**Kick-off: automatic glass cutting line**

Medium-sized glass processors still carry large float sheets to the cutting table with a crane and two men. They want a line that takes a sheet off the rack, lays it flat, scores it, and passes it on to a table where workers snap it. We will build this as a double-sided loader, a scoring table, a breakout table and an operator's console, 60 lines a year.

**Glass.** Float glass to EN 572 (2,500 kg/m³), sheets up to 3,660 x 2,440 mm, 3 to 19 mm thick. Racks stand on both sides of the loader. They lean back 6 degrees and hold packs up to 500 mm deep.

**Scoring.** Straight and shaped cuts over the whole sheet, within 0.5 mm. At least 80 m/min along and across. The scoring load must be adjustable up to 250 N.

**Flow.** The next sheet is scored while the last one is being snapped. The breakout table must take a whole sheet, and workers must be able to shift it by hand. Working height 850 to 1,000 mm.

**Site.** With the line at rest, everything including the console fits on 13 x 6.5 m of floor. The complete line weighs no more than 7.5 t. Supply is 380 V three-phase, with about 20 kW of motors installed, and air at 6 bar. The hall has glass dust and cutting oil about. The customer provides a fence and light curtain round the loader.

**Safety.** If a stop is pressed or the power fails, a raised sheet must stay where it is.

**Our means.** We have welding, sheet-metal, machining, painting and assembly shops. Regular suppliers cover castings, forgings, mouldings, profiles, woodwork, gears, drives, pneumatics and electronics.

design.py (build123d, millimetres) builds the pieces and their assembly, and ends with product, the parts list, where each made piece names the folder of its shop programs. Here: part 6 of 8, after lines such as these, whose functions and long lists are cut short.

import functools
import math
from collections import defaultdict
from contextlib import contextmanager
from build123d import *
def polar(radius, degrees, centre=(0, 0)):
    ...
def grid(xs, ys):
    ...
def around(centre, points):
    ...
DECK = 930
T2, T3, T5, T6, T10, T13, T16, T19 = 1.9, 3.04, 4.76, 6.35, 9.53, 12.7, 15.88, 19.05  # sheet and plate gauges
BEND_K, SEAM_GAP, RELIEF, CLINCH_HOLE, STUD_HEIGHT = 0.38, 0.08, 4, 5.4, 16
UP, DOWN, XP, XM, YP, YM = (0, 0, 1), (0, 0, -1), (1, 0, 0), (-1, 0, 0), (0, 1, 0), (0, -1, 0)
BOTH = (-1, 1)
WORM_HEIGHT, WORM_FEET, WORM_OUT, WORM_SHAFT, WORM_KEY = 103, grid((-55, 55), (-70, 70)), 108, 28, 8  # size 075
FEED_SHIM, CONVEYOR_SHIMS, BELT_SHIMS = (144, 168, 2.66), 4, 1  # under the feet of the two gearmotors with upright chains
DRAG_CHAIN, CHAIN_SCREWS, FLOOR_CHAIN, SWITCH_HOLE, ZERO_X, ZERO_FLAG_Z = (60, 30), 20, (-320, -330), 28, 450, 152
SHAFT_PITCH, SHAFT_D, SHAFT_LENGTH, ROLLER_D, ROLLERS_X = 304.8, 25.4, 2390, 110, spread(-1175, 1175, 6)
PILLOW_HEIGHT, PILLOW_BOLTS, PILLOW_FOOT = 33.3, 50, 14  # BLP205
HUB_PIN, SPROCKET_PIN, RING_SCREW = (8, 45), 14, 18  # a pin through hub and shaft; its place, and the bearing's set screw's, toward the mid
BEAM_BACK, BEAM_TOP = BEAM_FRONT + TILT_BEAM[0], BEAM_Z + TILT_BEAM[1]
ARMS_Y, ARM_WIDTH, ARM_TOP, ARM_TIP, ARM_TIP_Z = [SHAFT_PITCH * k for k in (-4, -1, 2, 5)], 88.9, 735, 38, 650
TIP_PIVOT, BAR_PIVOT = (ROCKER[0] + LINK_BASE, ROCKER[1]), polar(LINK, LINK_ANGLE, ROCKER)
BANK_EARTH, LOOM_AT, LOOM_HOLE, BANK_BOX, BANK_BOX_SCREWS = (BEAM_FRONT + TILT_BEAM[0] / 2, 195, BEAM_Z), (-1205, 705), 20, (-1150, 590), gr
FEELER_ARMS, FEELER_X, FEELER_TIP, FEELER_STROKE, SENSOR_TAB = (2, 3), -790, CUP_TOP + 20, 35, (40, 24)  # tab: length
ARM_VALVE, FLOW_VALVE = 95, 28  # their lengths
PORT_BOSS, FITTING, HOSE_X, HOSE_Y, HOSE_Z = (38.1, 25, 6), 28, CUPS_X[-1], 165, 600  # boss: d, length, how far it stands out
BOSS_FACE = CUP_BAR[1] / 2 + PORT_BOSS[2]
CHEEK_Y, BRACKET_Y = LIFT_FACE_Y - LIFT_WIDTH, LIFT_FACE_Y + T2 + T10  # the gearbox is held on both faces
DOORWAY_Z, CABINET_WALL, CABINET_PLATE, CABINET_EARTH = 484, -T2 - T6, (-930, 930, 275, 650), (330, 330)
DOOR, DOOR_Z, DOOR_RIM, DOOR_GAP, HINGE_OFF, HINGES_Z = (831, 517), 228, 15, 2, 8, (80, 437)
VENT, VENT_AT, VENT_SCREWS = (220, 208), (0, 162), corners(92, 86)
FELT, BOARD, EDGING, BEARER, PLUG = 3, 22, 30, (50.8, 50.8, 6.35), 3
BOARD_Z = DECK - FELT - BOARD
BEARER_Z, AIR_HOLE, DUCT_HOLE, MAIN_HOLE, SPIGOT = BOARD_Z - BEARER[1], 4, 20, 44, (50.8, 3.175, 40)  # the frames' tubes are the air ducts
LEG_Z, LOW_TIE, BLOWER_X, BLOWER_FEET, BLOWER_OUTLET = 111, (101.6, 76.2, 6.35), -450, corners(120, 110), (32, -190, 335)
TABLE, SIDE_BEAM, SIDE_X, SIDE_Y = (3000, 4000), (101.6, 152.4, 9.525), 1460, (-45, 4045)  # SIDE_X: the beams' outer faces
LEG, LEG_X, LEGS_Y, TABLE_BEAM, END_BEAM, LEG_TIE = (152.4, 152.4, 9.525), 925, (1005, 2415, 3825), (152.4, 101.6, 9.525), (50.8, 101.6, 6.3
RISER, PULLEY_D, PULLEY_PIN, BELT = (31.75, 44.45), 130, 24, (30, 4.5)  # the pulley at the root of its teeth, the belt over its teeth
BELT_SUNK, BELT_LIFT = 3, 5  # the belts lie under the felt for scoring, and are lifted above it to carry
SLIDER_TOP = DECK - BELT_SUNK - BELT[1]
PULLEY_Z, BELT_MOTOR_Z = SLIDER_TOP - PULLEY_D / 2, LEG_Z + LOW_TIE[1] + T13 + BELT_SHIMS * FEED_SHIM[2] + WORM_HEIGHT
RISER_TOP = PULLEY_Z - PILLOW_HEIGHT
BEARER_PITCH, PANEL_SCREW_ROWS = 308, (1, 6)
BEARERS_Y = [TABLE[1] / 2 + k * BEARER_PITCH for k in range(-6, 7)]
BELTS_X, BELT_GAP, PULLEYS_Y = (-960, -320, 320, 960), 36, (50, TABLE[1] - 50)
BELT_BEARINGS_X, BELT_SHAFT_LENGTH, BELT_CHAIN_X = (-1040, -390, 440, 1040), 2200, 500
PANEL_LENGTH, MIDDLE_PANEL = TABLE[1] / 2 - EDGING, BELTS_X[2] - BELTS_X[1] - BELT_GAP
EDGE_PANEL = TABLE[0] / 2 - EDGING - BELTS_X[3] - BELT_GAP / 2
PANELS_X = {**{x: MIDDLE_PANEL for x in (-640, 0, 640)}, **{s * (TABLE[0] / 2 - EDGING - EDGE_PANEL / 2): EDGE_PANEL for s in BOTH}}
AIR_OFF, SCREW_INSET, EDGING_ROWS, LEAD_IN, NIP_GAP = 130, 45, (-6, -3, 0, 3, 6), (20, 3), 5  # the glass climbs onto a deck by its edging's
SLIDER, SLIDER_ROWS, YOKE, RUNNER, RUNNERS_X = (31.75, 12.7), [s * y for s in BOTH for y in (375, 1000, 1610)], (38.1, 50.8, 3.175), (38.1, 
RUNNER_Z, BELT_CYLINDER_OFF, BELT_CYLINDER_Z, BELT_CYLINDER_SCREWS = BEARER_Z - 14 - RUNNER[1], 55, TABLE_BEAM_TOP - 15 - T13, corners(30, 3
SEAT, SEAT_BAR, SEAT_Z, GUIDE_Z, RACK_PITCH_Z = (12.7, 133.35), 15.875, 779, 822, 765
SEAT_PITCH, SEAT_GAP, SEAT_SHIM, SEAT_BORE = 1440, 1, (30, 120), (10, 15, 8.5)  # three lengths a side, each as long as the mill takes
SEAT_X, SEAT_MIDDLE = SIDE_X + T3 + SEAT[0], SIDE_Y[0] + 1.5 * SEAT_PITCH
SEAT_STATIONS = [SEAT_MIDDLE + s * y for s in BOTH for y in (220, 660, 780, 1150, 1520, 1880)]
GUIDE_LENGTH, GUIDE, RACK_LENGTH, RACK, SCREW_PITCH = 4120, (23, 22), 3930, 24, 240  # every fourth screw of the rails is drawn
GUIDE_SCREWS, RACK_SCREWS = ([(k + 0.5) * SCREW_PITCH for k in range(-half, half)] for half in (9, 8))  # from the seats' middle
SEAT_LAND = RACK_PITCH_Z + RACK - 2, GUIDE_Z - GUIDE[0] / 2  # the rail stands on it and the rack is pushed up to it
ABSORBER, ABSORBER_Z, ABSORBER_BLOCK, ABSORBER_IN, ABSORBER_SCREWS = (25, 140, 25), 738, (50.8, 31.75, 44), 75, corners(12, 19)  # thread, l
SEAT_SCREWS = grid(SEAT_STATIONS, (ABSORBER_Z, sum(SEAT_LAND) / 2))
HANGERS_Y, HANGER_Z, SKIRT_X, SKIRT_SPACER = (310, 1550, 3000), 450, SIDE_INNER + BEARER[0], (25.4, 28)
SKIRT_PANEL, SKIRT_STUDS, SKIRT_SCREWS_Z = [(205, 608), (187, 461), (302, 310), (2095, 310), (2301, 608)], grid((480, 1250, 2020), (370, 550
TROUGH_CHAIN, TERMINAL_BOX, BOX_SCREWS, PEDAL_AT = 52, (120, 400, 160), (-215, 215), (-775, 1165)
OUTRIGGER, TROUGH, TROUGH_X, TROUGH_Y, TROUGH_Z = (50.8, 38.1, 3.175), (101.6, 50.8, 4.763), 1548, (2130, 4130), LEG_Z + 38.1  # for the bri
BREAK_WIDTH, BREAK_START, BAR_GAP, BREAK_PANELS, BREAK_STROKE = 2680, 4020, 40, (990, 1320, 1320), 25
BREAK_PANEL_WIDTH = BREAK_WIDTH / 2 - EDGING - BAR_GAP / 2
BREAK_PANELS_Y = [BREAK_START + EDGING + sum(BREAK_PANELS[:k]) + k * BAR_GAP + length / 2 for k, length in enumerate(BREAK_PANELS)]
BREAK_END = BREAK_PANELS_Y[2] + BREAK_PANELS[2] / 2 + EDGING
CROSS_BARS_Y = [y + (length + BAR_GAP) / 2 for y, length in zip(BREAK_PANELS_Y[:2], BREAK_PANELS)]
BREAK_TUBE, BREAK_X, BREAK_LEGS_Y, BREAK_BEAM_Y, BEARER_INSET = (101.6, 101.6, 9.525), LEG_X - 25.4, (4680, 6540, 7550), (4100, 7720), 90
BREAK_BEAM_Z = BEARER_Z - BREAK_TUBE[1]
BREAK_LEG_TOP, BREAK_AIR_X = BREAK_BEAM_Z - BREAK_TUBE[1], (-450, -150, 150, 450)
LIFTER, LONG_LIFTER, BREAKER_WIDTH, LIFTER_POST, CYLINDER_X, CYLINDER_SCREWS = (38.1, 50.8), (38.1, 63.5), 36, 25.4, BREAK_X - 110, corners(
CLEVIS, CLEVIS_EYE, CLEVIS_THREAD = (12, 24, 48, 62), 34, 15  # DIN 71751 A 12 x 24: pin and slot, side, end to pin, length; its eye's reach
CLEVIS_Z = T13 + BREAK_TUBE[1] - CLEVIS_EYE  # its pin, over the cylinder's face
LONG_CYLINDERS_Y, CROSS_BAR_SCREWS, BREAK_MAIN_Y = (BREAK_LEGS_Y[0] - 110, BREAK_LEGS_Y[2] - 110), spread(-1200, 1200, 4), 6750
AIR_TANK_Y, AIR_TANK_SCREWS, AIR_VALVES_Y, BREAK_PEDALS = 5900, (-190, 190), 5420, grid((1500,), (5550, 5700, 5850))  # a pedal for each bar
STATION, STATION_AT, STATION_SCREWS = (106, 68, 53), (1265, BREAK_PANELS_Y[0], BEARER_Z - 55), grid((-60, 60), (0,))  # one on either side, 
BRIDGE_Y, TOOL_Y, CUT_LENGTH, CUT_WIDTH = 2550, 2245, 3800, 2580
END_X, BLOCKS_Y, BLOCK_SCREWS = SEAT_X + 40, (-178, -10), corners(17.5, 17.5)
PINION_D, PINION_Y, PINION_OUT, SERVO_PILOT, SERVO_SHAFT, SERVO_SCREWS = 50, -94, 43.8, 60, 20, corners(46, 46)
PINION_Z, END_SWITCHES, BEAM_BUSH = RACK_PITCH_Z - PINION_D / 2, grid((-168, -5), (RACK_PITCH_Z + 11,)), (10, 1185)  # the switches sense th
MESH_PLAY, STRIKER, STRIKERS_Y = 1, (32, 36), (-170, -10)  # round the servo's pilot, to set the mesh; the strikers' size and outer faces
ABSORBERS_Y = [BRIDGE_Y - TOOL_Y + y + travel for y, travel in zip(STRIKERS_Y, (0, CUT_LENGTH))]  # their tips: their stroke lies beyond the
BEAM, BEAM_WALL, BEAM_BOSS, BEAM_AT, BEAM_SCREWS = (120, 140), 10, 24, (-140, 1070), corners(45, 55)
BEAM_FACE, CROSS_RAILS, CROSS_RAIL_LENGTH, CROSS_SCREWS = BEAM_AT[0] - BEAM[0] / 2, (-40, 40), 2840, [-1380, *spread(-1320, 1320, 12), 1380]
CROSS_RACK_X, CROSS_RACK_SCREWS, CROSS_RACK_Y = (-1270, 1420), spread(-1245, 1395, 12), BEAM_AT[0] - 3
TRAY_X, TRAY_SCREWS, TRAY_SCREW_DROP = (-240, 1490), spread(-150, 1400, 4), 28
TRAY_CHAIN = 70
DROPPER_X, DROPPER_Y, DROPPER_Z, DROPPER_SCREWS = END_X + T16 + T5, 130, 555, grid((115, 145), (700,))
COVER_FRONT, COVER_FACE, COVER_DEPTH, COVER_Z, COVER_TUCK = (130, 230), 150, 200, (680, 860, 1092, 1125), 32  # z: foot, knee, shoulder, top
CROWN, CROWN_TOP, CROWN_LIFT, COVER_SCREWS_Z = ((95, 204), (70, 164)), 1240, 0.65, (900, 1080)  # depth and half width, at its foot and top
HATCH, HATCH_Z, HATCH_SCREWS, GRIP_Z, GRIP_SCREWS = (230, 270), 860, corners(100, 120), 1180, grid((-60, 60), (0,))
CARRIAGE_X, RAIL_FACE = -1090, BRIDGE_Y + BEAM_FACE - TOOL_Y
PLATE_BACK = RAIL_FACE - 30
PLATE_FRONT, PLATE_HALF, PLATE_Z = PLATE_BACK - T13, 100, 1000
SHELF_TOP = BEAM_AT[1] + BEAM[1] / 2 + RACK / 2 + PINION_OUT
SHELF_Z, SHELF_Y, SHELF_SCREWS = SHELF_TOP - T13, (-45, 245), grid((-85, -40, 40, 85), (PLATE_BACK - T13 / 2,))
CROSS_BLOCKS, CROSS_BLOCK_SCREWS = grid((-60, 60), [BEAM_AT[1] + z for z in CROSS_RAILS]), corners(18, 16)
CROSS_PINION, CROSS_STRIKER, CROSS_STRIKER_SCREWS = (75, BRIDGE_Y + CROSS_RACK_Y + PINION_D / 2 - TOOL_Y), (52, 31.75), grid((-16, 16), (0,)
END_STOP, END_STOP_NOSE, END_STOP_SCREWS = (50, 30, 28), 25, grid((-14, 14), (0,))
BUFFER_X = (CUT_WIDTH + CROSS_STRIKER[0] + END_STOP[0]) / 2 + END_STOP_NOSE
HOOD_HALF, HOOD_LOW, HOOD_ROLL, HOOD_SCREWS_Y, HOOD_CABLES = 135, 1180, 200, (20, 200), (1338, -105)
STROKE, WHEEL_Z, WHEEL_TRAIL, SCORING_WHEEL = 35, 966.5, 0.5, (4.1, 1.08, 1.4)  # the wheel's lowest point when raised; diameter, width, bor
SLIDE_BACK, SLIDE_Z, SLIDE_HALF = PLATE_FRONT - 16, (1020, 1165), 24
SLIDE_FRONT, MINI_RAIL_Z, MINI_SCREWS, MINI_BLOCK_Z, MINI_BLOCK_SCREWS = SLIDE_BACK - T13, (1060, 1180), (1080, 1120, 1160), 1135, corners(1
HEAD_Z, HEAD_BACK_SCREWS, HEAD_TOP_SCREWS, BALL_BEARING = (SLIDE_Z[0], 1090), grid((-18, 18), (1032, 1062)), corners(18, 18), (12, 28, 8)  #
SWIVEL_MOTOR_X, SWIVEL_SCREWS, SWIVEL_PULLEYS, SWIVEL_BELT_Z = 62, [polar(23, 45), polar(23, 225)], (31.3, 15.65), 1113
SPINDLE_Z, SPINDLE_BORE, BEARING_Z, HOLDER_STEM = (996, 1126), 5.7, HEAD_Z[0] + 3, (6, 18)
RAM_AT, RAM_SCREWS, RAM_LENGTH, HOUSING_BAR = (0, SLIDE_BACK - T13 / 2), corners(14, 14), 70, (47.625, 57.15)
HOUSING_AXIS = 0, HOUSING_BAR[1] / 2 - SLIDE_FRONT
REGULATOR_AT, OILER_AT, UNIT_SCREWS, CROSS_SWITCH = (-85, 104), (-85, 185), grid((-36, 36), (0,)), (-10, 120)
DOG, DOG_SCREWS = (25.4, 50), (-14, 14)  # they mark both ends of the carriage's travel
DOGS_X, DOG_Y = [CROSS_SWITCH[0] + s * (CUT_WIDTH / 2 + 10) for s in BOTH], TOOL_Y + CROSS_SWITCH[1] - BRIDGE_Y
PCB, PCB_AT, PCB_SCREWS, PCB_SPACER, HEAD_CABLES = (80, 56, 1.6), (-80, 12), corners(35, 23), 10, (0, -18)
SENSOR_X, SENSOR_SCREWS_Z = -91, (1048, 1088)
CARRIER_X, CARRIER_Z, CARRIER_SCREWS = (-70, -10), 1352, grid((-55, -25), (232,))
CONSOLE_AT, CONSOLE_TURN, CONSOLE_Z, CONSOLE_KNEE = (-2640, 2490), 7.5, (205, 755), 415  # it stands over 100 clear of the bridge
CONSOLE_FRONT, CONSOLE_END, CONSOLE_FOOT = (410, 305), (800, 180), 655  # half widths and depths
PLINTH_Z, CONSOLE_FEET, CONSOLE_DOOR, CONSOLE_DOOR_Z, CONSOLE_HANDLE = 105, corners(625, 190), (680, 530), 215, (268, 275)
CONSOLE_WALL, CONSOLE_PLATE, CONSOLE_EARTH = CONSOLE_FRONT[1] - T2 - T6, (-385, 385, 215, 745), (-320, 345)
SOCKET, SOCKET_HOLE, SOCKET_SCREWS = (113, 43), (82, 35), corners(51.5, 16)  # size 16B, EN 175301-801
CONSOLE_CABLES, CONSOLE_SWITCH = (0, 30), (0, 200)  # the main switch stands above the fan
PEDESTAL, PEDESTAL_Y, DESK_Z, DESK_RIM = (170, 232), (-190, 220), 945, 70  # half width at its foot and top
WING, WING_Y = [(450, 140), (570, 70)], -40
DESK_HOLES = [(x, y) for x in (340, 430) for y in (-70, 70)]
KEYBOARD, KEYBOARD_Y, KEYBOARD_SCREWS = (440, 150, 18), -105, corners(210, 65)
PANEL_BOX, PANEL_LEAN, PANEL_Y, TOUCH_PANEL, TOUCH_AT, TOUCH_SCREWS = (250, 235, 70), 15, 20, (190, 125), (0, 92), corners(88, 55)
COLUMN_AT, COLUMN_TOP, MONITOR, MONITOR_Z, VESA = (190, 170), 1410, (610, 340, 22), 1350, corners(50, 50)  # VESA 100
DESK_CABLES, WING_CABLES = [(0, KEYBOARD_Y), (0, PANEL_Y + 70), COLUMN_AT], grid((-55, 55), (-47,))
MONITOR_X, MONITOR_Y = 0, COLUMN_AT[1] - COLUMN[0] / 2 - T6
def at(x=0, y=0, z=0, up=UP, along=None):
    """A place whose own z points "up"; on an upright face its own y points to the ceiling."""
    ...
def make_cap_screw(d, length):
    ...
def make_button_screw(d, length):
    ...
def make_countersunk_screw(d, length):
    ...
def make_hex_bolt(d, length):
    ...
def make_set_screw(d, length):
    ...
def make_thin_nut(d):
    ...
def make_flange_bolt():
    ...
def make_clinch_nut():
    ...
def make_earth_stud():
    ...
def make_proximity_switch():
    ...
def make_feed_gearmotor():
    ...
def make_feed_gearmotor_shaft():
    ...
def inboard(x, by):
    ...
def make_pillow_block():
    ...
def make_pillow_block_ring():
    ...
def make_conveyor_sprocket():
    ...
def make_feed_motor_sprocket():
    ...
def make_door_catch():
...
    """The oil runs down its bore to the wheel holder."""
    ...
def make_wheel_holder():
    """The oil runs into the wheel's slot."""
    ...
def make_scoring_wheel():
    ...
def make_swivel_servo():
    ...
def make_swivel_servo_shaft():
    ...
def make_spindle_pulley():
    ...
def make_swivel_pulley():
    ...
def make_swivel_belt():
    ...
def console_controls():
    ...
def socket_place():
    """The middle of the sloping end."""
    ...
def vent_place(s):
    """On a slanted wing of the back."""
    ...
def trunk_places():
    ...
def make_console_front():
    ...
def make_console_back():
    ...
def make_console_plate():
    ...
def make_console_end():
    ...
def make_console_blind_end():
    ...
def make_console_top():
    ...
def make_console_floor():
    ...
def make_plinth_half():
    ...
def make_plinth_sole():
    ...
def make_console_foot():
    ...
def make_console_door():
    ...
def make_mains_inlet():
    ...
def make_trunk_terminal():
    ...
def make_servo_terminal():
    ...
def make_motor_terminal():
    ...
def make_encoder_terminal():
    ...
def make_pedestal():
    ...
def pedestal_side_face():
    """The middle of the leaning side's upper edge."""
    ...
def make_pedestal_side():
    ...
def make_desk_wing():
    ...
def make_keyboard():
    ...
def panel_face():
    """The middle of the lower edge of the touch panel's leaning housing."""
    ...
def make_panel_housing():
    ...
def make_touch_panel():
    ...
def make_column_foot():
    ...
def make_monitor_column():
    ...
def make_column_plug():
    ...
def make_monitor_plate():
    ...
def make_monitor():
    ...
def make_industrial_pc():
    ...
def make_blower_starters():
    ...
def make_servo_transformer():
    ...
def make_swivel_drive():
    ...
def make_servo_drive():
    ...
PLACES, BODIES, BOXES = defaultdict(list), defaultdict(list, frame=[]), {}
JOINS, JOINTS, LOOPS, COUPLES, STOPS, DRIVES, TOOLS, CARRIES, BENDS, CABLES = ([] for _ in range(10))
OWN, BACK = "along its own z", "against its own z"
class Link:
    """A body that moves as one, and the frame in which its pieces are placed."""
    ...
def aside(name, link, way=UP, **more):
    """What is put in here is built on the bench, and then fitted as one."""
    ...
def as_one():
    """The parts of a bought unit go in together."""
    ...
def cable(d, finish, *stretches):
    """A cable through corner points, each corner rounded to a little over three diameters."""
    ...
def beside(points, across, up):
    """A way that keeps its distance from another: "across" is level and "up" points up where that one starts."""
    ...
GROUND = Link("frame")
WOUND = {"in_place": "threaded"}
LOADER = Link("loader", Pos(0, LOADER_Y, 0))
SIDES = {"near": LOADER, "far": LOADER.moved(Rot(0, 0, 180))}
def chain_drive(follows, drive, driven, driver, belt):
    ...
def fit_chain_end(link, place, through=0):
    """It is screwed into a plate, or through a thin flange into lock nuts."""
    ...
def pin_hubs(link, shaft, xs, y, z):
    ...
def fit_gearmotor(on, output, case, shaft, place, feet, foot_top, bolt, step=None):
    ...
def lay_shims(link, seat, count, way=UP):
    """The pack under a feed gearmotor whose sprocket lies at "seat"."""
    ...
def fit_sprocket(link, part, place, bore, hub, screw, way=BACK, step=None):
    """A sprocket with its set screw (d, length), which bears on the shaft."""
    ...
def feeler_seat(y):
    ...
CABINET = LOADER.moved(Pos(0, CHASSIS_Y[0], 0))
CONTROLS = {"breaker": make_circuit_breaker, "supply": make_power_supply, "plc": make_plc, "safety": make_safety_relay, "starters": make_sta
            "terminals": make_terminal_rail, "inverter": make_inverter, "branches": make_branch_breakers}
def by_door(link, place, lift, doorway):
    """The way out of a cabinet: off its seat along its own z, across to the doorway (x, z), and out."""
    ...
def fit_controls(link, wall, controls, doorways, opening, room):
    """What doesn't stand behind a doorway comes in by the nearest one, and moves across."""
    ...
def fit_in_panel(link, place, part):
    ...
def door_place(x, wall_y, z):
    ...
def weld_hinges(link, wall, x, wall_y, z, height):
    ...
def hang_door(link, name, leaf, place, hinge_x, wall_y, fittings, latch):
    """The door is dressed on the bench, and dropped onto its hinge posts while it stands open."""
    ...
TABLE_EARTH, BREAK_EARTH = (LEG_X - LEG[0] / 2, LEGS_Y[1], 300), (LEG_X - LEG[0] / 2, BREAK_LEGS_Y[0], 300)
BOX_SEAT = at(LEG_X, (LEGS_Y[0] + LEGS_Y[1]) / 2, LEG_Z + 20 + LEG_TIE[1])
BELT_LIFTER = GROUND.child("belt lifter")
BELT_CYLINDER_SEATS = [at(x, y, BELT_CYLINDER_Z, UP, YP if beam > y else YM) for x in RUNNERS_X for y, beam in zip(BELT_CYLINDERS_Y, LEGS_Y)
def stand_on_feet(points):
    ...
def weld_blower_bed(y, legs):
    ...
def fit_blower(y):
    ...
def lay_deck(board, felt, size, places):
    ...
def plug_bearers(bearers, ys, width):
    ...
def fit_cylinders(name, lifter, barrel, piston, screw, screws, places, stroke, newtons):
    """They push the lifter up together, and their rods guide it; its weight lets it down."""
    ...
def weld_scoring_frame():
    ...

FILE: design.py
def fit_belts():
    fit_cylinders("belt lift", BELT_LIFTER, make_belt_lift_cylinder(), make_belt_lift_piston(), make_cap_screw(8, 20), BELT_CYLINDER_SCREWS, BELT_CYLINDER_SEATS, BELT_LIFT, 11200)  # six pistons of 63 at 6 bar
    pulleys, output, seat = {}, GROUND.child("belt motor"), (BELT_CHAIN_X, PULLEYS_Y[1], BELT_MOTOR_Z)
    lay_shims(GROUND, seat, BELT_SHIMS, YP)
    unit = fit_gearmotor(GROUND, output, make_feed_gearmotor(), make_feed_gearmotor_shaft(), Pos(WORM_OUT, 0, 0) * at(*seat, XM), WORM_FEET, 14 - WORM_HEIGHT, make_cap_screw(10, 35), {"from": [0, 1, 0]})
    driver = fit_sprocket(output, make_feed_motor_sprocket(), at(*seat, XP), WORM_SHAFT, 23, (6, 10))
    for name, y in zip(("idle pulleys", "belts"), PULLEYS_Y):
        link = GROUND.child(name)
        chains = (BELT_CHAIN_X,) * (name == "belts")
        with aside(name, link):
            shaft = link.put(make_belt_shaft(), at(0, y, PULLEY_Z, XP))
            for x in sorted(BELTS_X + BELT_BEARINGS_X + chains, key=abs):
                out, inward = (XP, XM) if x > 0 else (XM, XP)
                if x in BELTS_X:
                    pulleys[name, x] = link.put(make_belt_pulley(), at(x, y, PULLEY_Z, inward), way=out)
                elif x in chains:
                    driven = link.put(make_conveyor_sprocket(), at(x, y, PULLEY_Z, inward, UP), way=out)
                else:
                    with as_one():
                        GROUND.put(make_pillow_block(), at(x, y, PULLEY_Z, inward), way=out)
                        link.put(make_pillow_block_ring(), at(x, y, PULLEY_Z, inward))
            pin_hubs(link, shaft, [inboard(x, PULLEY_PIN) for x in BELTS_X] + [inboard(x, SPROCKET_PIN) for x in chains], y, PULLEY_Z)
            link.screw(make_set_screw(6, 6), *[at(inboard(x, RING_SCREW), y, PULLEY_Z + SHAFT_D / 2 + 6) for x in BELT_BEARINGS_X])
        link.joint("hinge", name, GROUND, (BELT_BEARINGS_X[1], y, PULLEY_Z), XM)
    GROUND.screw(make_flange_bolt(), *[at(x, y + s * PILLOW_BOLTS, RISER_TOP + PILLOW_FOOT) for x, y in grid(BELT_BEARINGS_X, PULLEYS_Y) for s in BOTH])
    sliders = BELT_LIFTER.put(make_belt_slider(), *[at(x, TABLE[1] / 2, SLIDER_TOP - SLIDER[1] / 2, YP) for x in BELTS_X])
    BELT_LIFTER.screw(make_countersunk_screw(5, 25), *[at(x, TABLE[1] / 2 + y, SLIDER_TOP) for x, y in grid(BELTS_X, SLIDER_ROWS)])
    belts = GROUND.put(make_table_belt(), *[at(x, PULLEYS_Y[0], PULLEY_Z, XP) for x in BELTS_X], step=WOUND)
    BENDS.extend([belt, slider] for belt, slider in zip(belts, sliders))
    chain_drive("idle pulleys", "belts", pulleys["idle pulleys", BELTS_X[0]], pulleys["belts", BELTS_X[0]], belts)
    output.joint("hinge", "belt motor", GROUND, seat, XM)
    chain_drive("belt motor", "belts", driver, driven, GROUND.put(make_belt_chain(), at(BELT_CHAIN_X, PULLEYS_Y[1], PULLEY_Z, XP, DOWN), step=WOUND))
    DRIVES.append({"joint": "belts", "by": unit, "rated": 125, "peak": 190, "speed": 560})  # 1.8 kN on the belts; the heaviest sheet drags 1.25 at a friction of 0.3


def fit_skirts():
    for name, s, out, inward in (("near skirt", -1, XM, XP), ("far skirt", 1, XP, XM)):
        lying = lambda x: at(s * x - T3 * (s < 0), 0, 0, XP)
        GROUND.put(make_skirt(), lying(SKIRT_X), step={"path": [[25 * s, 0, 0], [0, 0, 45], [200 * s, 0, 0]]})
        GROUND.screw(make_button_screw(6, 12), *[at(s * (SKIRT_X + T3), y, z, out) for y, z in grid(HANGERS_Y, SKIRT_SCREWS_Z)])
        with aside(name, GROUND, out):
            panel = GROUND.put(make_skirt_panel(), lying(SKIRT_X + T3 + SKIRT_SPACER[1]))
            GROUND.put(make_skirt_spacer(), *[at(s * (SKIRT_X + T3 + SKIRT_SPACER[1] / 2), y, z, inward) for y, z in SKIRT_STUDS], way=OWN, weld=panel)
        GROUND.screw(make_button_screw(6, 12), *[at(s * SKIRT_X, y, z, inward) for y, z in SKIRT_STUDS])

def build_scoring_table():
    stand_on_feet(grid((-LEG_X, LEG_X), LEGS_Y))
    with aside("scoring frame", GROUND):
        bearers = weld_scoring_frame()
    plug_bearers(bearers, BEARERS_Y, TABLE[0])
    fit_blower(LEGS_Y[2])
    GROUND.put(make_terminal_box(), BOX_SEAT, way=XP)
    GROUND.screw(make_cap_screw(6, 14), *[BOX_SEAT * Pos(0, y, 4) for y in BOX_SCREWS])
    fit_belts()
    edgings, top = [], (BOARD_Z + DECK) / 2
    for turn in (0, 180):
        for board, felt, edging, width in ((make_middle_panel(), make_middle_felt(), make_middle_edging(), MIDDLE_PANEL), (make_edge_panel(), make_edge_felt(), make_corner_edging(), EDGE_PANEL)):
            places = [Pos(0, TABLE[1] / 2, BOARD_Z) * Rot(0, 0, turn) * Pos(x, PANEL_LENGTH / 2) for x in PANELS_X if PANELS_X[x] == width]
            boards = lay_deck(board, felt, scoring_panel(width), places)
            edgings += GROUND.put(edging, *[place * at(0, (PANEL_LENGTH + EDGING) / 2, top - BOARD_Z, XP) for place in places], glue=boards)
    GROUND.put(make_nip_guard(), *[at(x, PULLEYS_Y[1], PULLEY_Z, XP) for x in BELTS_X], glue=edgings)
    GROUND.put(make_side_edging(), *[at(s * (TABLE[0] - EDGING) / 2, TABLE[1] / 2, top, YP) for s in BOTH])
    GROUND.screw(make_countersunk_screw(5, 30), *[at(s * (TABLE[0] - EDGING) / 2, TABLE[1] / 2 + k * BEARER_PITCH, DECK) for s in BOTH for k in EDGING_ROWS])
    fit_skirts()
    GROUND.put(make_foot_switch(), at(*PEDAL_AT, 0), way=YM)
    CARRIES.append({"on": boards[:1], "newtons": 1000})


def fit_breaker(name, lifter, places):  # two pistons of 80 at 6 bar; the heaviest sheet and the long bar ask 4.9 kN
    lifter.put(make_rod_clevis(), *[place * Pos(0, 0, CLEVIS_Z) for place in places], step={"path": [[0, 0, -CLEVIS_THREAD - 1], [0, -200, 0]]})
    fit_cylinders(name, lifter, make_breaker_cylinder(), make_breaker_piston(), make_cap_screw(10, 25), CYLINDER_SCREWS, places, BREAK_STROKE, 6000)


def build_breakout_table():
    put, feet, middle, top = GROUND.put, grid((-BREAK_X, BREAK_X), BREAK_LEGS_Y), (BREAK_START + BREAK_END) / 2, (BOARD_Z + DECK) / 2
    cross_seats = [[at(s * CYLINDER_X, y, BREAK_BEAM_Z - T13, UP, way) for s, way in ((-1, XM), (1, XP))] for y in CROSS_BARS_Y]
    long_seats = [at(0, y, BREAK_LEG_TOP - T13, UP, YP) for y in LONG_CYLINDERS_Y]
    stations = [at(s * STATION_AT[0], *STATION_AT[1:], way) for s, way in ((-1, XM), (1, XP))]
    stand_on_feet(feet)
    with aside("breakout frame", GROUND):
        cross_z, beam_z = BREAK_LEG_TOP + BREAK_TUBE[1] / 2, BREAK_BEAM_Z + BREAK_TUBE[1] / 2
        crosses = put(make_breakout_cross_beam(), *[at(0, y, cross_z, XP) for y in BREAK_LEGS_Y])
        put(make_breakout_cap(), *[at(s * (BREAK_X + BREAK_TUBE[0] / 2), y, cross_z, way) for y in BREAK_LEGS_Y for s, way in ((-1, XM), (1, XP))], way=OWN, weld=crosses)
        legs = put(make_breakout_leg(), *[at(x, y, (LEG_Z + BREAK_LEG_TOP) / 2) for x, y in feet], way=DOWN, weld=crosses)
        put(make_breakout_leg_sole(), *[at(x, y, LEG_Z - T19) for x, y in feet], way=DOWN, weld=legs)
        put(make_low_tie(), *[at(0, y, LEG_Z + LOW_TIE[1] / 2, XP) for y in BREAK_LEGS_Y[:2]], way=YP, weld=legs)
        put(make_earth_stud(), at(*BREAK_EARTH, XM), way=OWN, weld=legs)
        weld_blower_bed(BREAK_LEGS_Y[2], legs)
        beams = put(make_breakout_beam(), *[at(s * BREAK_X, sum(BREAK_BEAM_Y) / 2, beam_z, YP) for s in BOTH], weld=crosses)
        put(make_breakout_cap(), *[at(s * BREAK_X, y, beam_z, way) for s in BOTH for y, way in zip(BREAK_BEAM_Y, (YM, YP))], way=OWN, weld=beams)
        put(make_duct_spigot(), *[at(s * BREAK_X, BREAK_MAIN_Y, BREAK_BEAM_Z - SPIGOT[2] / 2) for s in BOTH], way=DOWN, weld=beams)
        for seats in (*cross_seats, long_seats):
            put(make_cylinder_bracket(), *seats, step={"path": [[0, 0, -3], [0, -300, 0]]} if seats is long_seats else {"from": list(DOWN), "travel": 300}, weld=beams + crosses)
        long = GROUND.child("long breaker")
        with aside("long lifter", long):
            lifter = long.put(make_long_lifter(), at(0, middle, BREAK_BEAM_Z + LONG_LIFTER[1] / 2, YP))
            long.put(make_lifter_post(), *[at(0, y, (BREAK_BEAM_Z + LONG_LIFTER[1] + BOARD_Z) / 2) for y in breakout_rows(post_rows)], weld=lifter)
        bearers = put(make_breakout_bearer(), *[at(0, y, BEARER_Z + BEARER[1] / 2, XP) for y in breakout_rows(bearer_rows)], weld=beams)
        put(make_station_bracket(), *[seat * Pos(0, 0, -T5) for seat in stations], way=DOWN, weld=bearers)
    plug_bearers(bearers, breakout_rows(bearer_rows), BREAK_WIDTH)
    fit_blower(BREAK_LEGS_Y[2])
    put(make_air_tank(), at(-BREAK_X, AIR_TANK_Y, BREAK_BEAM_Z), way=DOWN)
    put(make_air_valves(), at(-BREAK_X, AIR_VALVES_Y, BREAK_BEAM_Z, DOWN, YP), way=DOWN)
    GROUND.screw(make_hex_bolt(10, 20), *[at(-BREAK_X, y, BREAK_BEAM_Z - 10, DOWN) for y in air_screws()])
    GROUND.screw(make_set_screw(10, 12), *[at(BREAK_X, y, BREAK_BEAM_Z, DOWN) for y in air_screws()])  # they plug the twin beam's spare holes
    put(make_foot_switch(), *[at(*pedal, 0, UP, YP) for pedal in BREAK_PEDALS])
    put(make_control_station(), *stations, way=OWN)
    GROUND.screw(make_cap_screw(4, 8), *[seat * Pos(*screw, 4) for seat in stations for screw in STATION_SCREWS])
    fit_breaker("long breaker", long, long_seats)
    for bar, y in zip((make_short_breaker_bar(), make_long_breaker_bar(), make_long_breaker_bar()), BREAK_PANELS_Y):
        long.put(bar, at(0, y, top, YP))
    long.screw(make_countersunk_screw(5, 35), *[at(0, y, DECK) for y in breakout_rows(post_rows)])
    for name, y, seats in zip(("first cross breaker", "second cross breaker"), CROSS_BARS_Y, cross_seats):
        cross = GROUND.child(name)
        cross.put(make_cross_lifter(), at(0, y, BEARER_Z + LIFTER[1] / 2, XP))
        fit_breaker(name, cross, seats)
        cross.put(make_cross_breaker_bar(), at(0, y, top, XP))
        cross.screw(make_countersunk_screw(5, 35), *[at(x, y, DECK) for x in CROSS_BAR_SCREWS])
    xs = [s * (BAR_GAP + BREAK_PANEL_WIDTH) / 2 for s in BOTH]
    boards = lay_deck(make_short_breakout_panel(), make_short_breakout_felt(), breakout_panel(BREAK_PANELS[0]), [at(x, BREAK_PANELS_Y[0], BOARD_Z) for x in xs])
    boards += lay_deck(make_long_breakout_panel(), make_long_breakout_felt(), breakout_panel(BREAK_PANELS[1]), [at(x, y, BOARD_Z) for x, y in grid(xs, BREAK_PANELS_Y[1:])])
    put(make_breakout_end_edging(), at(0, BREAK_START + EDGING / 2, top, XM), at(0, BREAK_END - EDGING / 2, top, XP), glue=boards)
    put(make_breakout_side_edging(), *[at(s * (BREAK_WIDTH - EDGING) / 2, middle, top, YP) for s in BOTH])
    GROUND.screw(make_countersunk_screw(5, 30), *[at(s * (BREAK_WIDTH - EDGING) / 2, y, DECK) for s in BOTH for y in breakout_rows(bearer_rows)[::2]])


BRIDGE, CARRIAGE = Link("bridge", Pos(0, BRIDGE_Y, 0)), Link("carriage", Pos(CARRIAGE_X, TOOL_Y, 0))
ENDS = (("near", -1, XM), ("far", 1, XP))


def fit_servo(on, name, place, track, follows, axis):
    """The pinion goes onto the shaft on the bench, and through the pilot's hole with it."""
    output, hub = on.child(name), place * Pos(0, 0, -PINION_OUT)
    with aside(name, on.moved(place)):
        with as_one():
            unit = on.put(make_axis_servo(), place) + output.put(make_axis_servo_shaft(), place)
        pinion = fit_sprocket(output, make_pinion(), hub, SERVO_SHAFT, 24, (6, 8))
    on.screw(make_cap_screw(6, 20), *[place * Pos(*screw, 10) for screw in SERVO_SCREWS])
    output.joint("hinge", name, on, tuple(hub.position), axis)
    COUPLES.append({"follows": name, "drive": follows, "ratio": 360 / math.pi / PINION_D, "between": pinion + track, "unit": True})
    return unit


def fit_absorbers(s, out):
    """Each pair stops a bridge that runs away with its drives still pushing."""
    height, copies = ABSORBER_BLOCK[1], []
    for y, t, inward in zip(ABSORBERS_Y, BOTH, (YP, YM)):
        axis = lambda y: at(s * (SEAT_X + height / 2), y, ABSORBER_Z, inward, UP)
        with aside(f"absorber {len(PLACES['Shock absorber']) + 1}", GROUND, out):
            GROUND.put(make_absorber_block(), axis(y + t * ABSORBER_IN))
            copies += GROUND.screw(make_shock_absorber(), axis(y))
        GROUND.screw(make_cap_screw(6, 45), *[at(s * (SEAT_X + height), *screw, out) for screw in around((y + t * ABSORBER_IN, ABSORBER_Z), ABSORBER_SCREWS)])
    return copies


def fit_guides(name, s, out):
    """Seats, rail and rack on one side of the table, and the bridge's end plate on them. Returns the rack."""
    seat = lambda y, z, along=None: at(s * SEAT_X, y, z, out, along)
    GROUND.put(make_seat_shim(), *[at(s * SIDE_X, y, SEAT_Z, out) for y in SEAT_STATIONS], way=OWN)
    for k, part in enumerate((make_right_guide_seat(), make_guide_seat(), make_left_guide_seat()), -1):
        GROUND.put(part, at(s * (SIDE_X + T3 + SEAT_BAR / 2), SEAT_MIDDLE - s * k * SEAT_PITCH, SEAT_Z, YM if s > 0 else YP), way=out)
    GROUND.screw(make_cap_screw(8, 20), *[seat(y, z) * Pos(0, 0, (SEAT_BAR - SEAT[0]) * (z > SEAT_LAND[0]) - SEAT_BORE[2]) for y, z in SEAT_SCREWS])
    GROUND.put(make_bridge_rail(), seat(SEAT_MIDDLE, GUIDE_Z), way=OWN)
    GROUND.screw(make_cap_screw(6, 25), *[seat(SEAT_MIDDLE + y, GUIDE_Z) * Pos(0, 0, 13) for y in GUIDE_SCREWS])
    track = GROUND.put(make_bridge_rack(), seat(SEAT_MIDDLE, RACK_PITCH_Z), way=OWN)
    GROUND.screw(make_cap_screw(6, 30), *[seat(SEAT_MIDDLE + y, RACK_PITCH_Z + 11) * Pos(0, 0, RACK - 7) for y in RACK_SCREWS])
    for y, way in zip(BLOCKS_Y, (YM, YP)):
        BRIDGE.put(make_bridge_block(), seat(y, GUIDE_Z), step={"from": list(way), "travel": 2500})
    absorbers = fit_absorbers(s, out)
    with aside(f"{name} end plate", BRIDGE, out):
        side = BRIDGE.put(make_end_plate(), at(s * END_X - T16 * (s < 0), up=XP))
        strikers = BRIDGE.put(make_bridge_striker(), *[at(s * END_X, y, ABSORBER_Z, way, out) for y, way in zip(STRIKERS_Y, (YP, YM))], way=XM if s > 0 else XP, weld=side)
    if s < 0:
        STOPS.extend({"joint": "bridge", "at": end, "between": list(pair)} for end, pair in zip((-TOOL_Y, CUT_LENGTH - TOOL_Y), zip(strikers, absorbers)))
    BRIDGE.screw(make_cap_screw(6, 22), *[at(s * (END_X + T16), y + u, GUIDE_Z + v, out) for y in BLOCKS_Y for u, v in BLOCK_SCREWS])
    return track


def dress_beam():
    """Returns its rack and its buffers."""
    back, top, face = BEAM_FACE + BEAM[0], BEAM_AT[1] + BEAM[1] / 2, lambda x, z, along=None: at(x, BEAM_FACE, z, YM, along)
    BRIDGE.put(make_bridge_beam(), at(0, *BEAM_AT, XP))
    BRIDGE.put(make_cross_rail(), *[face(0, BEAM_AT[1] + z) for z in CROSS_RAILS], way=OWN)
    BRIDGE.screw(make_cap_screw(5, 18), *[face(x, BEAM_AT[1] + z) * Pos(0, 0, 9) for x, z in grid(CROSS_SCREWS, CROSS_RAILS)])
    for x, z in sorted(CROSS_BLOCKS, reverse=True):
        CARRIAGE.put(make_cross_block(), at(x, RAIL_FACE, z, YM), step={"from": list(XM), "travel": 480})
    seats = face(-BUFFER_X, BEAM_AT[1], XP), face(BUFFER_X, BEAM_AT[1], XM)
    buffers = BRIDGE.put(make_rail_buffer(), *seats, way=OWN)
    BRIDGE.screw(make_cap_screw(6, 25), *[seat * Pos(*screw, END_STOP[2] - 12) for seat in seats for screw in END_STOP_SCREWS])
    BRIDGE.put(make_switch_dog(), *[at(x, DOG_Y, top + DOG[0] / 2, XP) for x in DOGS_X])
    BRIDGE.screw(make_countersunk_screw(5, 35), *[at(x + off, DOG_Y, top + DOG[0]) for x in DOGS_X for off in DOG_SCREWS])
    track = BRIDGE.put(make_cross_rack(), at(sum(CROSS_RACK_X) / 2, CROSS_RACK_Y, top, UP, XM))
    BRIDGE.screw(make_cap_screw(6, 25), *[at(x, CROSS_RACK_Y - 11, top + RACK - 7) for x in CROSS_RACK_SCREWS])
    BRIDGE.put(make_chain_tray(), at(sum(TRAY_X) / 2, back, top, XM, YP), way=YP)
    BRIDGE.screw(make_cap_screw(6, 14), *[at(x, back + TROUGH[2], top - TRAY_SCREW_DROP, YP) for x in TRAY_SCREWS])
    return track, buffers


def fit_head():
    head, spindle, rotor, wheel = (CARRIAGE.child(name) for name in ("head", "spindle", "swivel motor", "scoring wheel"))
    (low, high), width, motor = HEAD_Z, BALL_BEARING[2], at(SWIVEL_MOTOR_X, 0, HEAD_Z[1])
    CARRIAGE.put(make_head_rail(), at(0, PLATE_FRONT, sum(MINI_RAIL_Z) / 2, YM, UP), way=OWN)
    CARRIAGE.screw(make_cap_screw(3, 12), *[at(0, PLATE_FRONT - 5.5, z, YM) for z in MINI_SCREWS])
    head.put(make_head_block(), at(0, PLATE_FRONT, MINI_BLOCK_Z, YM, UP))
    with aside("head", head, YM):
        housing = head.put(make_head_housing(), at(0, -HOUSING_AXIS[1], (low + high) / 2))
        rings = []
        for z in (BEARING_Z, high - width):
            if rings:
                head.put(make_bearing_spacer(), at(0, 0, (BEARING_Z + high) / 2))
            with as_one():
                head.put(make_spindle_bearing(), at(0, 0, z), press=housing)  # seats K7 and k5, drawn at their nominal sizes
                rings += spindle.put(make_spindle_bearing_ring(), at(0, 0, z))
        spindle.put(make_spindle(), at(), way=DOWN, press=rings)
        head.put(make_head_plate(), at(0, 0, high))
        head.screw(make_cap_screw(4, 14), *[at(x, y, high + T6) for x, y in HEAD_TOP_SCREWS])
        with as_one():
            unit = head.put(make_swivel_servo(), motor, way=DOWN) + rotor.put(make_swivel_servo_shaft(), motor)
        head.screw(make_cap_screw(4, 14), *[motor * Pos(x, y, T6) for x, y in SWIVEL_SCREWS])
        pulleys = []
        for link, part, x, bore in ((spindle, make_spindle_pulley(), 0, BALL_BEARING[0]), (rotor, make_swivel_pulley(), SWIVEL_MOTOR_X, 8)):
            pulleys.append(link.put(part, at(x, 0, SWIVEL_BELT_Z, UP, YM)))
            link.screw(make_set_screw(3, 4), at(x, -bore / 2 - 4, SWIVEL_BELT_Z - 9, YM))
        belt = head.put(make_swivel_belt(), at(0, 0, SWIVEL_BELT_Z), step=WOUND)
        head.put(make_head_slide(), at(0, SLIDE_BACK, 0, YM), way=YP)
        head.screw(make_cap_screw(5, 22), *[at(x, SLIDE_BACK, z, YP) for x, z in HEAD_BACK_SCREWS])
    head.screw(make_cap_screw(3, 16), *[at(x, SLIDE_FRONT, z, YM) for x, z in around((0, MINI_BLOCK_Z), MINI_BLOCK_SCREWS)])
    axle = 0, WHEEL_TRAIL, WHEEL_Z + SCORING_WHEEL[0] / 2
    with as_one():
        holder = spindle.put(make_wheel_holder(), at(), way=DOWN)
        wheel.put(make_scoring_wheel(), at(*axle, XP))
    spindle.screw(make_set_screw(4, 8), at(HOLDER_STEM[0] / 2 - 0.5 + 8, 0, SPINDLE_Z[0] + HOLDER_STEM[1] / 2, XP))
    head.joint("slide", "tool stroke", CARRIAGE, (0, PLATE_FRONT, MINI_BLOCK_Z), DOWN, range=[0, STROKE])
    spindle.joint("hinge", "tool swivel", head, (0, 0, low), UP, range=[-180, 180])
    rotor.joint("hinge", "swivel motor", head, (SWIVEL_MOTOR_X, 0, high), UP)
    wheel.joint("hinge", "scoring wheel", spindle, axle, XP)
    chain_drive("swivel motor", "tool swivel", pulleys[1], pulleys[0], belt)
    DRIVES.append({"joint": "tool swivel", "by": unit, "rated": 0.6, "peak": 1.8, "speed": 9000})
    TOOLS.append({"on": holder[0], "at": CARRIAGE.point(0, 0, WHEEL_Z), "payload_kg": 0})
    return head


def fit_carriage(track, buffers):
    with aside("carriage plate", CARRIAGE, YM):
        CARRIAGE.put(make_carriage_plate(), at(0, PLATE_BACK, 0, YM))
        striker = CARRIAGE.put(make_carriage_striker(), at(0, PLATE_BACK + T19 / 2, BEAM_AT[1], XP, DOWN), way=YP)
        CARRIAGE.screw(make_cap_screw(5, 30), *[at(x, PLATE_BACK + T19, BEAM_AT[1], YP) for x, _ in CROSS_STRIKER_SCREWS])
    CARRIAGE.screw(make_cap_screw(5, 18), *[at(x + u, PLATE_FRONT, z + v, YM) for x, z in CROSS_BLOCKS for u, v in CROSS_BLOCK_SCREWS])
    head = fit_head()
    CARRIAGE.put(make_edge_sensor(), at(SENSOR_X, PLATE_FRONT), way=YM)
    CARRIAGE.screw(make_cap_screw(4, 14), *[at(SENSOR_X, PLATE_FRONT - 8, z, YM) for z in SENSOR_SCREWS_Z])
    with aside("shelf", CARRIAGE):
        CARRIAGE.put(make_carriage_shelf(), at(0, 0, SHELF_Z))
        CARRIAGE.put(make_chain_carrier(), at(up=XP), way=DOWN)
        CARRIAGE.screw(make_cap_screw(5, 12), *[at(x, y, SHELF_Z - T3, DOWN) for x, y in CARRIER_SCREWS])
    CARRIAGE.screw(make_cap_screw(6, 25), *[at(x, y, SHELF_TOP) for x, y in SHELF_SCREWS])
    with as_one():
        ram = CARRIAGE.put(make_head_cylinder(), at(*RAM_AT, SHELF_TOP, DOWN)) + head.put(make_head_piston(), at(*RAM_AT, SHELF_TOP, DOWN))
    CARRIAGE.screw(make_cap_screw(4, 80), *[at(x, y, SHELF_TOP + RAM_LENGTH) for x, y in around(RAM_AT, RAM_SCREWS)])
    CARRIAGE.screw(make_proximity_switch(), at(*CROSS_SWITCH, SHELF_TOP))
    unit = fit_servo(CARRIAGE, "carriage pinion", at(*CROSS_PINION, SHELF_TOP, UP, XM), track, "carriage", DOWN)
    for part, centre in ((make_pressure_regulator(), REGULATOR_AT), (make_oiler(), OILER_AT)):
        CARRIAGE.put(part, at(*centre, SHELF_TOP))
        CARRIAGE.screw(make_cap_screw(5, 12), *[at(x, y, SHELF_TOP + 4) for x, y in around(centre, UNIT_SCREWS)])
    CARRIAGE.screw(make_board_spacer(), *[at(x, y, SHELF_TOP) for x, y in around(PCB_AT, PCB_SCREWS)])
    CARRIAGE.put(make_head_board(), at(*PCB_AT, SHELF_TOP + PCB_SPACER))
    CARRIAGE.screw(make_cap_screw(3, 6), *[at(x, y, SHELF_TOP + PCB_SPACER + PCB[2]) for x, y in around(PCB_AT, PCB_SCREWS)])
    ends = [s * CUT_WIDTH / 2 - CARRIAGE_X for s in BOTH]
    CARRIAGE.joint("slide", "carriage", BRIDGE, (0, RAIL_FACE, BEAM_AT[1]), XP, range=ends)
    STOPS.extend({"joint": "carriage", "at": end, "between": striker + [buffer]} for end, buffer in zip(ends, buffers))
    STOPS.extend({"joint": "tool stroke", "at": end, "between": ram} for end in (0, STROKE))
    DRIVES.append({"joint": "carriage", "by": unit, "rated": 600, "peak": 1700, "speed": 1570, "brake": True})  # 3.2 N m at 3000 rpm, through 5:1, on a pinion of 50
    DRIVES.append({"joint": "tool stroke", "by": ram, "rated": 290, "peak": 290, "speed": 350})  # a piston of 25 at 6 bar


def fit_covers():
    with aside("hood", CARRIAGE):
        wrap = CARRIAGE.put(make_hood(), at(up=XP))
        for x, way in ((-HOOD_HALF, XM), (HOOD_HALF - T2, XP)):
            CARRIAGE.put(make_hood_cheek(), at(x, up=XP), way=way, weld=wrap)
    CARRIAGE.screw(make_button_screw(5, 10), *[at(s * HOOD_HALF, y, SHELF_Z + T13 / 2, out) for _, s, out in ENDS for y in HOOD_SCREWS_Y])
    for name, s, out in ENDS:
        end = BRIDGE.moved(at(s * END_X, along=out))
        with aside(f"{name} cover", end, XP):
            wrap = end.put(make_end_cover(), at())
            end.put(make_clinch_nut(), *[at(COVER_DEPTH - T2, y, HATCH_Z + z, XM) for y, z in HATCH_SCREWS], way=OWN, press=wrap)
            lid = end.put(make_end_cover_lid(), at(), weld=wrap)
            end.put(make_end_cover_crown(), at(), weld=lid)
            end.put(make_cover_grip(), crown_face(), way=OWN)
            end.screw(make_cap_screw(5, 12), *[crown_face() * at(x, y, -T2, DOWN) for x, y in GRIP_SCREWS])
        end.screw(make_button_screw(6, 12), *[at(T16 / 2, t * COVER_FRONT[1], z, way) for t, way in ((-1, YM), (1, YP)) for z in COVER_SCREWS_Z])
        end.put(make_hatch(), at(COVER_DEPTH, 0, HATCH_Z, XP), way=OWN)
        end.screw(make_button_screw(4, 8), *[at(COVER_DEPTH + T2, y, HATCH_Z + z, XP) for y, z in HATCH_SCREWS])


def build_bridge():
    tracks = [fit_guides(*end) for end in ENDS]
    with aside("beam", BRIDGE):
        track, buffers = dress_beam()
    BRIDGE.put(make_beam_shim(), *[at(s * (END_X - T2), *BEAM_AT, out) for _, s, out in ENDS])
    units = []
    for (name, s, out), rack in zip(ENDS, tracks):
        face = lambda y, z: at(s * (END_X + T16), y, z, out)
        BRIDGE.screw(make_cap_screw(10, 35), *[face(y, z) for y, z in around(BEAM_AT, BEAM_SCREWS)])
        BRIDGE.screw(make_proximity_switch(), *[face(*switch) for switch in END_SWITCHES])
        BRIDGE.put(make_cable_bush(), at(s * END_X, *BEAM_BUSH, XM if s > 0 else XP), way=OWN, press=[f"End plate-{1 + (s > 0)}"])
        units.append(fit_servo(BRIDGE, f"{name} pinion", face(PINION_Y, PINION_Z), rack, "bridge", XP))
    BRIDGE.joint("slide", "bridge", GROUND, (-SEAT_X, BLOCKS_Y[0], GUIDE_Z), YP, range=[-TOOL_Y, CUT_LENGTH - TOOL_Y])
    DRIVES.append({"joint": "bridge", "by": units[0], "rated": 600, "peak": 1700, "speed": 1570, "brake": True})  # as the carriage's
    DRIVES.append({"joint": "far pinion", "with": "bridge", "by": units[1], "rated": 15, "peak": 43, "speed": 3600, "brake": True})  # a twin that is geared to the first in the controller only
    fit_carriage(track, buffers)
    with aside("dropper", BRIDGE, XP):
        BRIDGE.put(make_chain_dropper(), at(DROPPER_X, DROPPER_Y, 0, YM))
        fit_chain_end(BRIDGE, at(TROUGH_X - TROUGH_CHAIN, DROPPER_Y, DROPPER_Z, UP, YP), T5)
    BRIDGE.screw(make_cap_screw(6, 14), *[at(DROPPER_X, y, z, XP) for y, z in DROPPER_SCREWS])
    fit_chain_end(GROUND, at(TROUGH_X - TROUGH_CHAIN, TROUGH_Y[0] + 40, TROUGH_Z + TROUGH[2], UP, YP), TROUGH[2])
    fit_chain_end(BRIDGE, at(TRAY_X[0] + 40, BEAM_FACE + BEAM[0] + TRAY_CHAIN, BEAM_AT[1] + BEAM[1] / 2), TROUGH[2])
    fit_chain_end(CARRIAGE, at(sum(CARRIER_X) / 2, RAIL_FACE + BEAM[0] + TRAY_CHAIN, CARRIER_Z - DRAG_CHAIN[1]), T3)
    fit_covers()


CONSOLE = GROUND.moved(Pos(*CONSOLE_AT, 0) * Rot(0, 0, CONSOLE_TURN))
CONTROLS.update(pc=make_industrial_pc, servo=make_servo_drive, swivel=make_swivel_drive, blowers=make_blower_starters, transformer=make_servo_transformer)
HALF_TURN, CONSOLE_SWITCH_SEAT = Rot(0, 0, 180), vent_place(-1) * Pos(*CONSOLE_SWITCH)

def weld_console():
    put, hinge_x = CONSOLE.put, -CONSOLE_DOOR[0] / 2 - HINGE_OFF
    floor = put(make_console_floor(), at(0, 0, CONSOLE_Z[0] - T3))
    plinth = put(make_plinth_half(), at(), way=DOWN, weld=floor) + put(make_plinth_half(), HALF_TURN, way=DOWN, weld=floor)
    put(make_plinth_sole(), *[at(0, 0, PLINTH_Z - T13, UP, way) for way in (YP, YM)], way=DOWN, weld=plinth)
    with aside("console front", CONSOLE, YM):
        front = put(make_console_front(), at(), weld=floor)
        put(make_clinch_nut(), at(CONSOLE_DOOR[0] / 2 - 13, T2 - CONSOLE_FRONT[1], CONSOLE_DOOR_Z + 60, YP), way=OWN, press=front)
    with aside("console back", CONSOLE, YP):
        back = put(make_console_back(), at(), weld=floor)
        sheet = put(make_console_plate(), at(0, CONSOLE_WALL + T6, 0, YM), way=OWN, weld=back)
        put(make_earth_stud(), at(CONSOLE_EARTH[0], CONSOLE_WALL, CONSOLE_EARTH[1], YM), way=OWN, weld=sheet)
    ends = put(make_console_blind_end(), at(), way=XP, weld=front + back) + put(make_console_end(), HALF_TURN, way=XM, weld=front + back)
    put(make_console_top(), at(), weld=front + back + ends)
    weld_hinges(CONSOLE, front, hinge_x, -CONSOLE_FRONT[1], CONSOLE_DOOR_Z, CONSOLE_DOOR[1])


def build_desk():
    put, about = CONSOLE.put, lambda y, turn: Pos(0, y, 0) * turn * Pos(0, -y, 0)
    with aside("desk", CONSOLE):
        body = put(make_pedestal(), at())
        put(make_clinch_nut(), *[at(x, y, DESK_Z - T3, DOWN) for x, y in around((0, KEYBOARD_Y), KEYBOARD_SCREWS)], step={"from": list(DOWN), "travel": 25}, press=body)
        sides = [put(make_pedestal_side(), about(sum(PEDESTAL_Y) / 2, turn), way=way, weld=body)[0] for turn, way in ((Location(), XP), (HALF_TURN, XM))]
        wings = [Pos(0, WING_Y, 0) * turn for turn in (HALF_TURN, Location())]
        for wing, way in zip(wings, (XM, XP)):
            put(make_desk_wing(), wing, way=way, weld=sides)
        put(make_panel_housing(), at(), weld=body)
        foot = put(make_column_foot(), at(*COLUMN_AT, DESK_Z), weld=body)
        column = put(make_monitor_column(), at(*COLUMN_AT, (DESK_Z + T6 + COLUMN_TOP) / 2), weld=foot)
        put(make_monitor_plate(), at(0, MONITOR_Y + T6, MONITOR_Z, YM), way=OWN, weld=column)
    JOINS.extend([copy, "Console top-1", "weld"] for copy in body + sides)
    seats = [at(x, y, DESK_Z - T3, DOWN) for x, y in DESK_CABLES]
    seats += [about(sum(PEDESTAL_Y) / 2, turn) * pedestal_side_face() * at(x, y, -T3, DOWN) for turn in (Location(), HALF_TURN) for x, y in WING_CABLES]
    for seat in seats:
        free, middle = (seat * Pos(0, 0, 10)).position, Vector(*CONSOLE_CABLES, DESK_Z - 80)
        put(make_deep_grommet(), seat, step={"path": [CONSOLE.way(tuple(move)) for move in (free - seat.position, middle - free, (0, 0, DOORWAY_Z - middle.Z), (0, -800, 0))]})
    put(make_column_plug(), at(*COLUMN_AT, COLUMN_TOP), press=column)
    put(make_keyboard(), at(0, KEYBOARD_Y, DESK_Z))
    CONSOLE.screw(make_button_screw(4, 20), *[at(x, y, DESK_Z + KEYBOARD[2] - 4) for x, y in around((0, KEYBOARD_Y), KEYBOARD_SCREWS)])
    put(make_touch_panel(), panel_face() * Pos(*TOUCH_AT), way=OWN)
    put(make_cap_screw(4, 8), *[panel_face() * at(x, y, -T2, DOWN) for x, y in around(TOUCH_AT, TOUCH_SCREWS)],
        step={"path": [CONSOLE.moved(panel_face()).way((0, 0, -15)), CONSOLE.way((0, 400, 0))]})
    put(make_monitor(), at(MONITOR_X, MONITOR_Y, MONITOR_Z, YM), way=OWN)
    CONSOLE.screw(make_cap_screw(4, 14), *[at(MONITOR_X + x, MONITOR_Y + T6, MONITOR_Z + z, YP) for x, z in VESA])
    controls = [(make_key_switch, make_stop_button, make_start_button, make_stop_button), (make_key_switch,) * 4]
    for wing, parts in zip(wings, controls):
        for part, hole in zip(parts, DESK_HOLES):
            fit_in_panel(CONSOLE, wing * Pos(*hole, DESK_Z), part())


def build_console():
    front, hinge_x = -CONSOLE_FRONT[1], -CONSOLE_DOOR[0] / 2 - HINGE_OFF
    CONSOLE.put(make_console_foot(), *[at(x, y) for x, y in CONSOLE_FEET])
    CONSOLE.screw(make_thin_nut(12), *[at(x, y, PLINTH_Z - T13 - 6) for x, y in CONSOLE_FEET])
    with aside("console", CONSOLE):
        weld_console()
    for part, s in zip((make_filter_fan(), make_outlet_filter()), BOTH):
        CONSOLE.put(part, vent_place(s), way=OWN)
        for place in (vent_place(s) * at(x, y, -T2, DOWN) for x, y in VENT_SCREWS):
            CONSOLE.put(make_cap_screw(4, 8), place, step=by_door(CONSOLE, place, 130, (0, DOORWAY_Z)))
    build_desk()
    CONSOLE.put(make_main_switch(), CONSOLE_SWITCH_SEAT, way=OWN)
    CONSOLE.put(make_panel_nut(), nut := CONSOLE_SWITCH_SEAT * at(0, 0, -T2, DOWN), step=by_door(CONSOLE, nut, 130, (0, DOORWAY_Z)))
    plugs = make_trunk_terminal(), make_encoder_terminal(), make_motor_terminal(), make_servo_terminal()
    for part, seat in (*zip(plugs, trunk_places()), (make_mains_inlet(), HALF_TURN * socket_place())):
        CONSOLE.put(part, seat, way=OWN)
        for place in (seat * at(x, y, -T2, DOWN) for x, y in SOCKET_SCREWS):
            CONSOLE.put(make_cap_screw(4, 8), place, step=by_door(CONSOLE, place, 30, (0, DOORWAY_Z)))
    fit_controls(CONSOLE, at(0, CONSOLE_WALL, 0, YM), console_controls(), (0,), CONSOLE_DOOR[0], 200)
    CONSOLE.screw(make_door_catch(), at(CONSOLE_DOOR[0] / 2 - 13, front, CONSOLE_DOOR_Z + 60, YM))
    hang_door(CONSOLE, "console door", make_console_door(), door_place(0, front, CONSOLE_DOOR_Z), hinge_x, front, [], CONSOLE_HANDLE)


POWER, SIGNAL, EARTH, AIR, LINKS = "black rubber", "grey plastic", "#9db81e plastic", "#2f7fd0 plastic", "#1d1b19 plastic"
SUPPLY_LEAD = 13  # three cores of 6 mm2


def drag_chain(way, d=DRAG_CHAIN[1]):
    """The two rows of links, as plain strands between the end brackets, and a loop that really moves at half speed, simplified. Returns the way of what they carry."""
    (first, a), (_, b), (_, c), (last, e) = way
    ends = [(first, a + (b - a).normalized() * DRAG_CHAIN[0] / 2), *way[1:3], (last, e + (c - e).normalized() * DRAG_CHAIN[0] / 2)]
    for s in BOTH:
        cable(d, LINKS, beside(ends, s * DRAG_CHAIN[0] / 2, 0))
    return way[1:3]


def wire_wall(link, wall_y, controls, depth):
    """A loom from the terminal rail to each unit on a wall that faces -y; those of the breakers carry the whole supply."""
    (rail_x, rail_z, *_), front = dict(controls)["terminals"], wall_y - depth
    for k, (name, (x, z, _, height, top)) in enumerate(controls):
        if name != "terminals":
            start, ledge = max(rail_x - 240, min(rail_x + 240, x)) + k, z - height / 2 + 9
            cable(SUPPLY_LEAD if name in ("breaker", "branches") else 7, POWER, link.through((start, wall_y - 50, rail_z), (start, front, rail_z), (x, front, ledge), (x, wall_y - top + 22, ledge)))


def earth_wire(link, wall_y, rail_z, *stretches):
    """From the terminal rail's earth bar to a stud."""
    x = 250 * math.copysign(1, (link.frame.inverse() * Pos(stretches[-1][-1][1])).position.X)
    cable(4, EARTH, link.through((x, wall_y - 50, rail_z), (x, wall_y - 100, rail_z)), *stretches)


def stud_top(link, seat):
    return link.moved(seat).through((0, 0, STUD_HEIGHT + 50), (0, 0, STUD_HEIGHT))


def wire_arms(name, side, bank):
    """From the bank's distributor along the beam to each arm's valve and the two middle arms' feelers, and a hose from each valve to its cup bar."""
    outlet = BEAM_BACK + ARM_VALVE

    def loom(k, y):
        x, z = polar(4, 120 * k, LOOM_AT)
        start = BANK_BOX[0] - 10 + 5 * k, BRACKET_Y + (8 if y < 0 else 18)
        return bank.through((*start, BANK_BOX[1] + 31), (*start, z), (x, start[1], z), (x, y, z), (-1160, y, z), (-1160, y, 640))
    for k, y in enumerate(ARMS_Y, 1):
        bar = side.child(f"{name} bar {k}")
        cable(12, POWER, bank.through((outlet, y, HOSE_Z), (-900, y, HOSE_Z), (-100, y, 655), (90, y, 675)), bar.through((HOSE_X, y, 684), (HOSE_X, y, BAR_PIVOT[1] - BOSS_FACE - FITTING)))
        cable(4, SIGNAL, loom(k % 2, y), bank.through((outlet + 30, y, 640), (outlet + 30, y, HOSE_Z + 16), (outlet, y, HOSE_Z + 16)))
        if k in FEELER_ARMS:
            cable(4, SIGNAL, loom(2, y + 105), bank.through((-1000, y + 70, 640)), bar.moved(feeler_seat(y)).through((0, 0, -110), (0, 0, -42)))
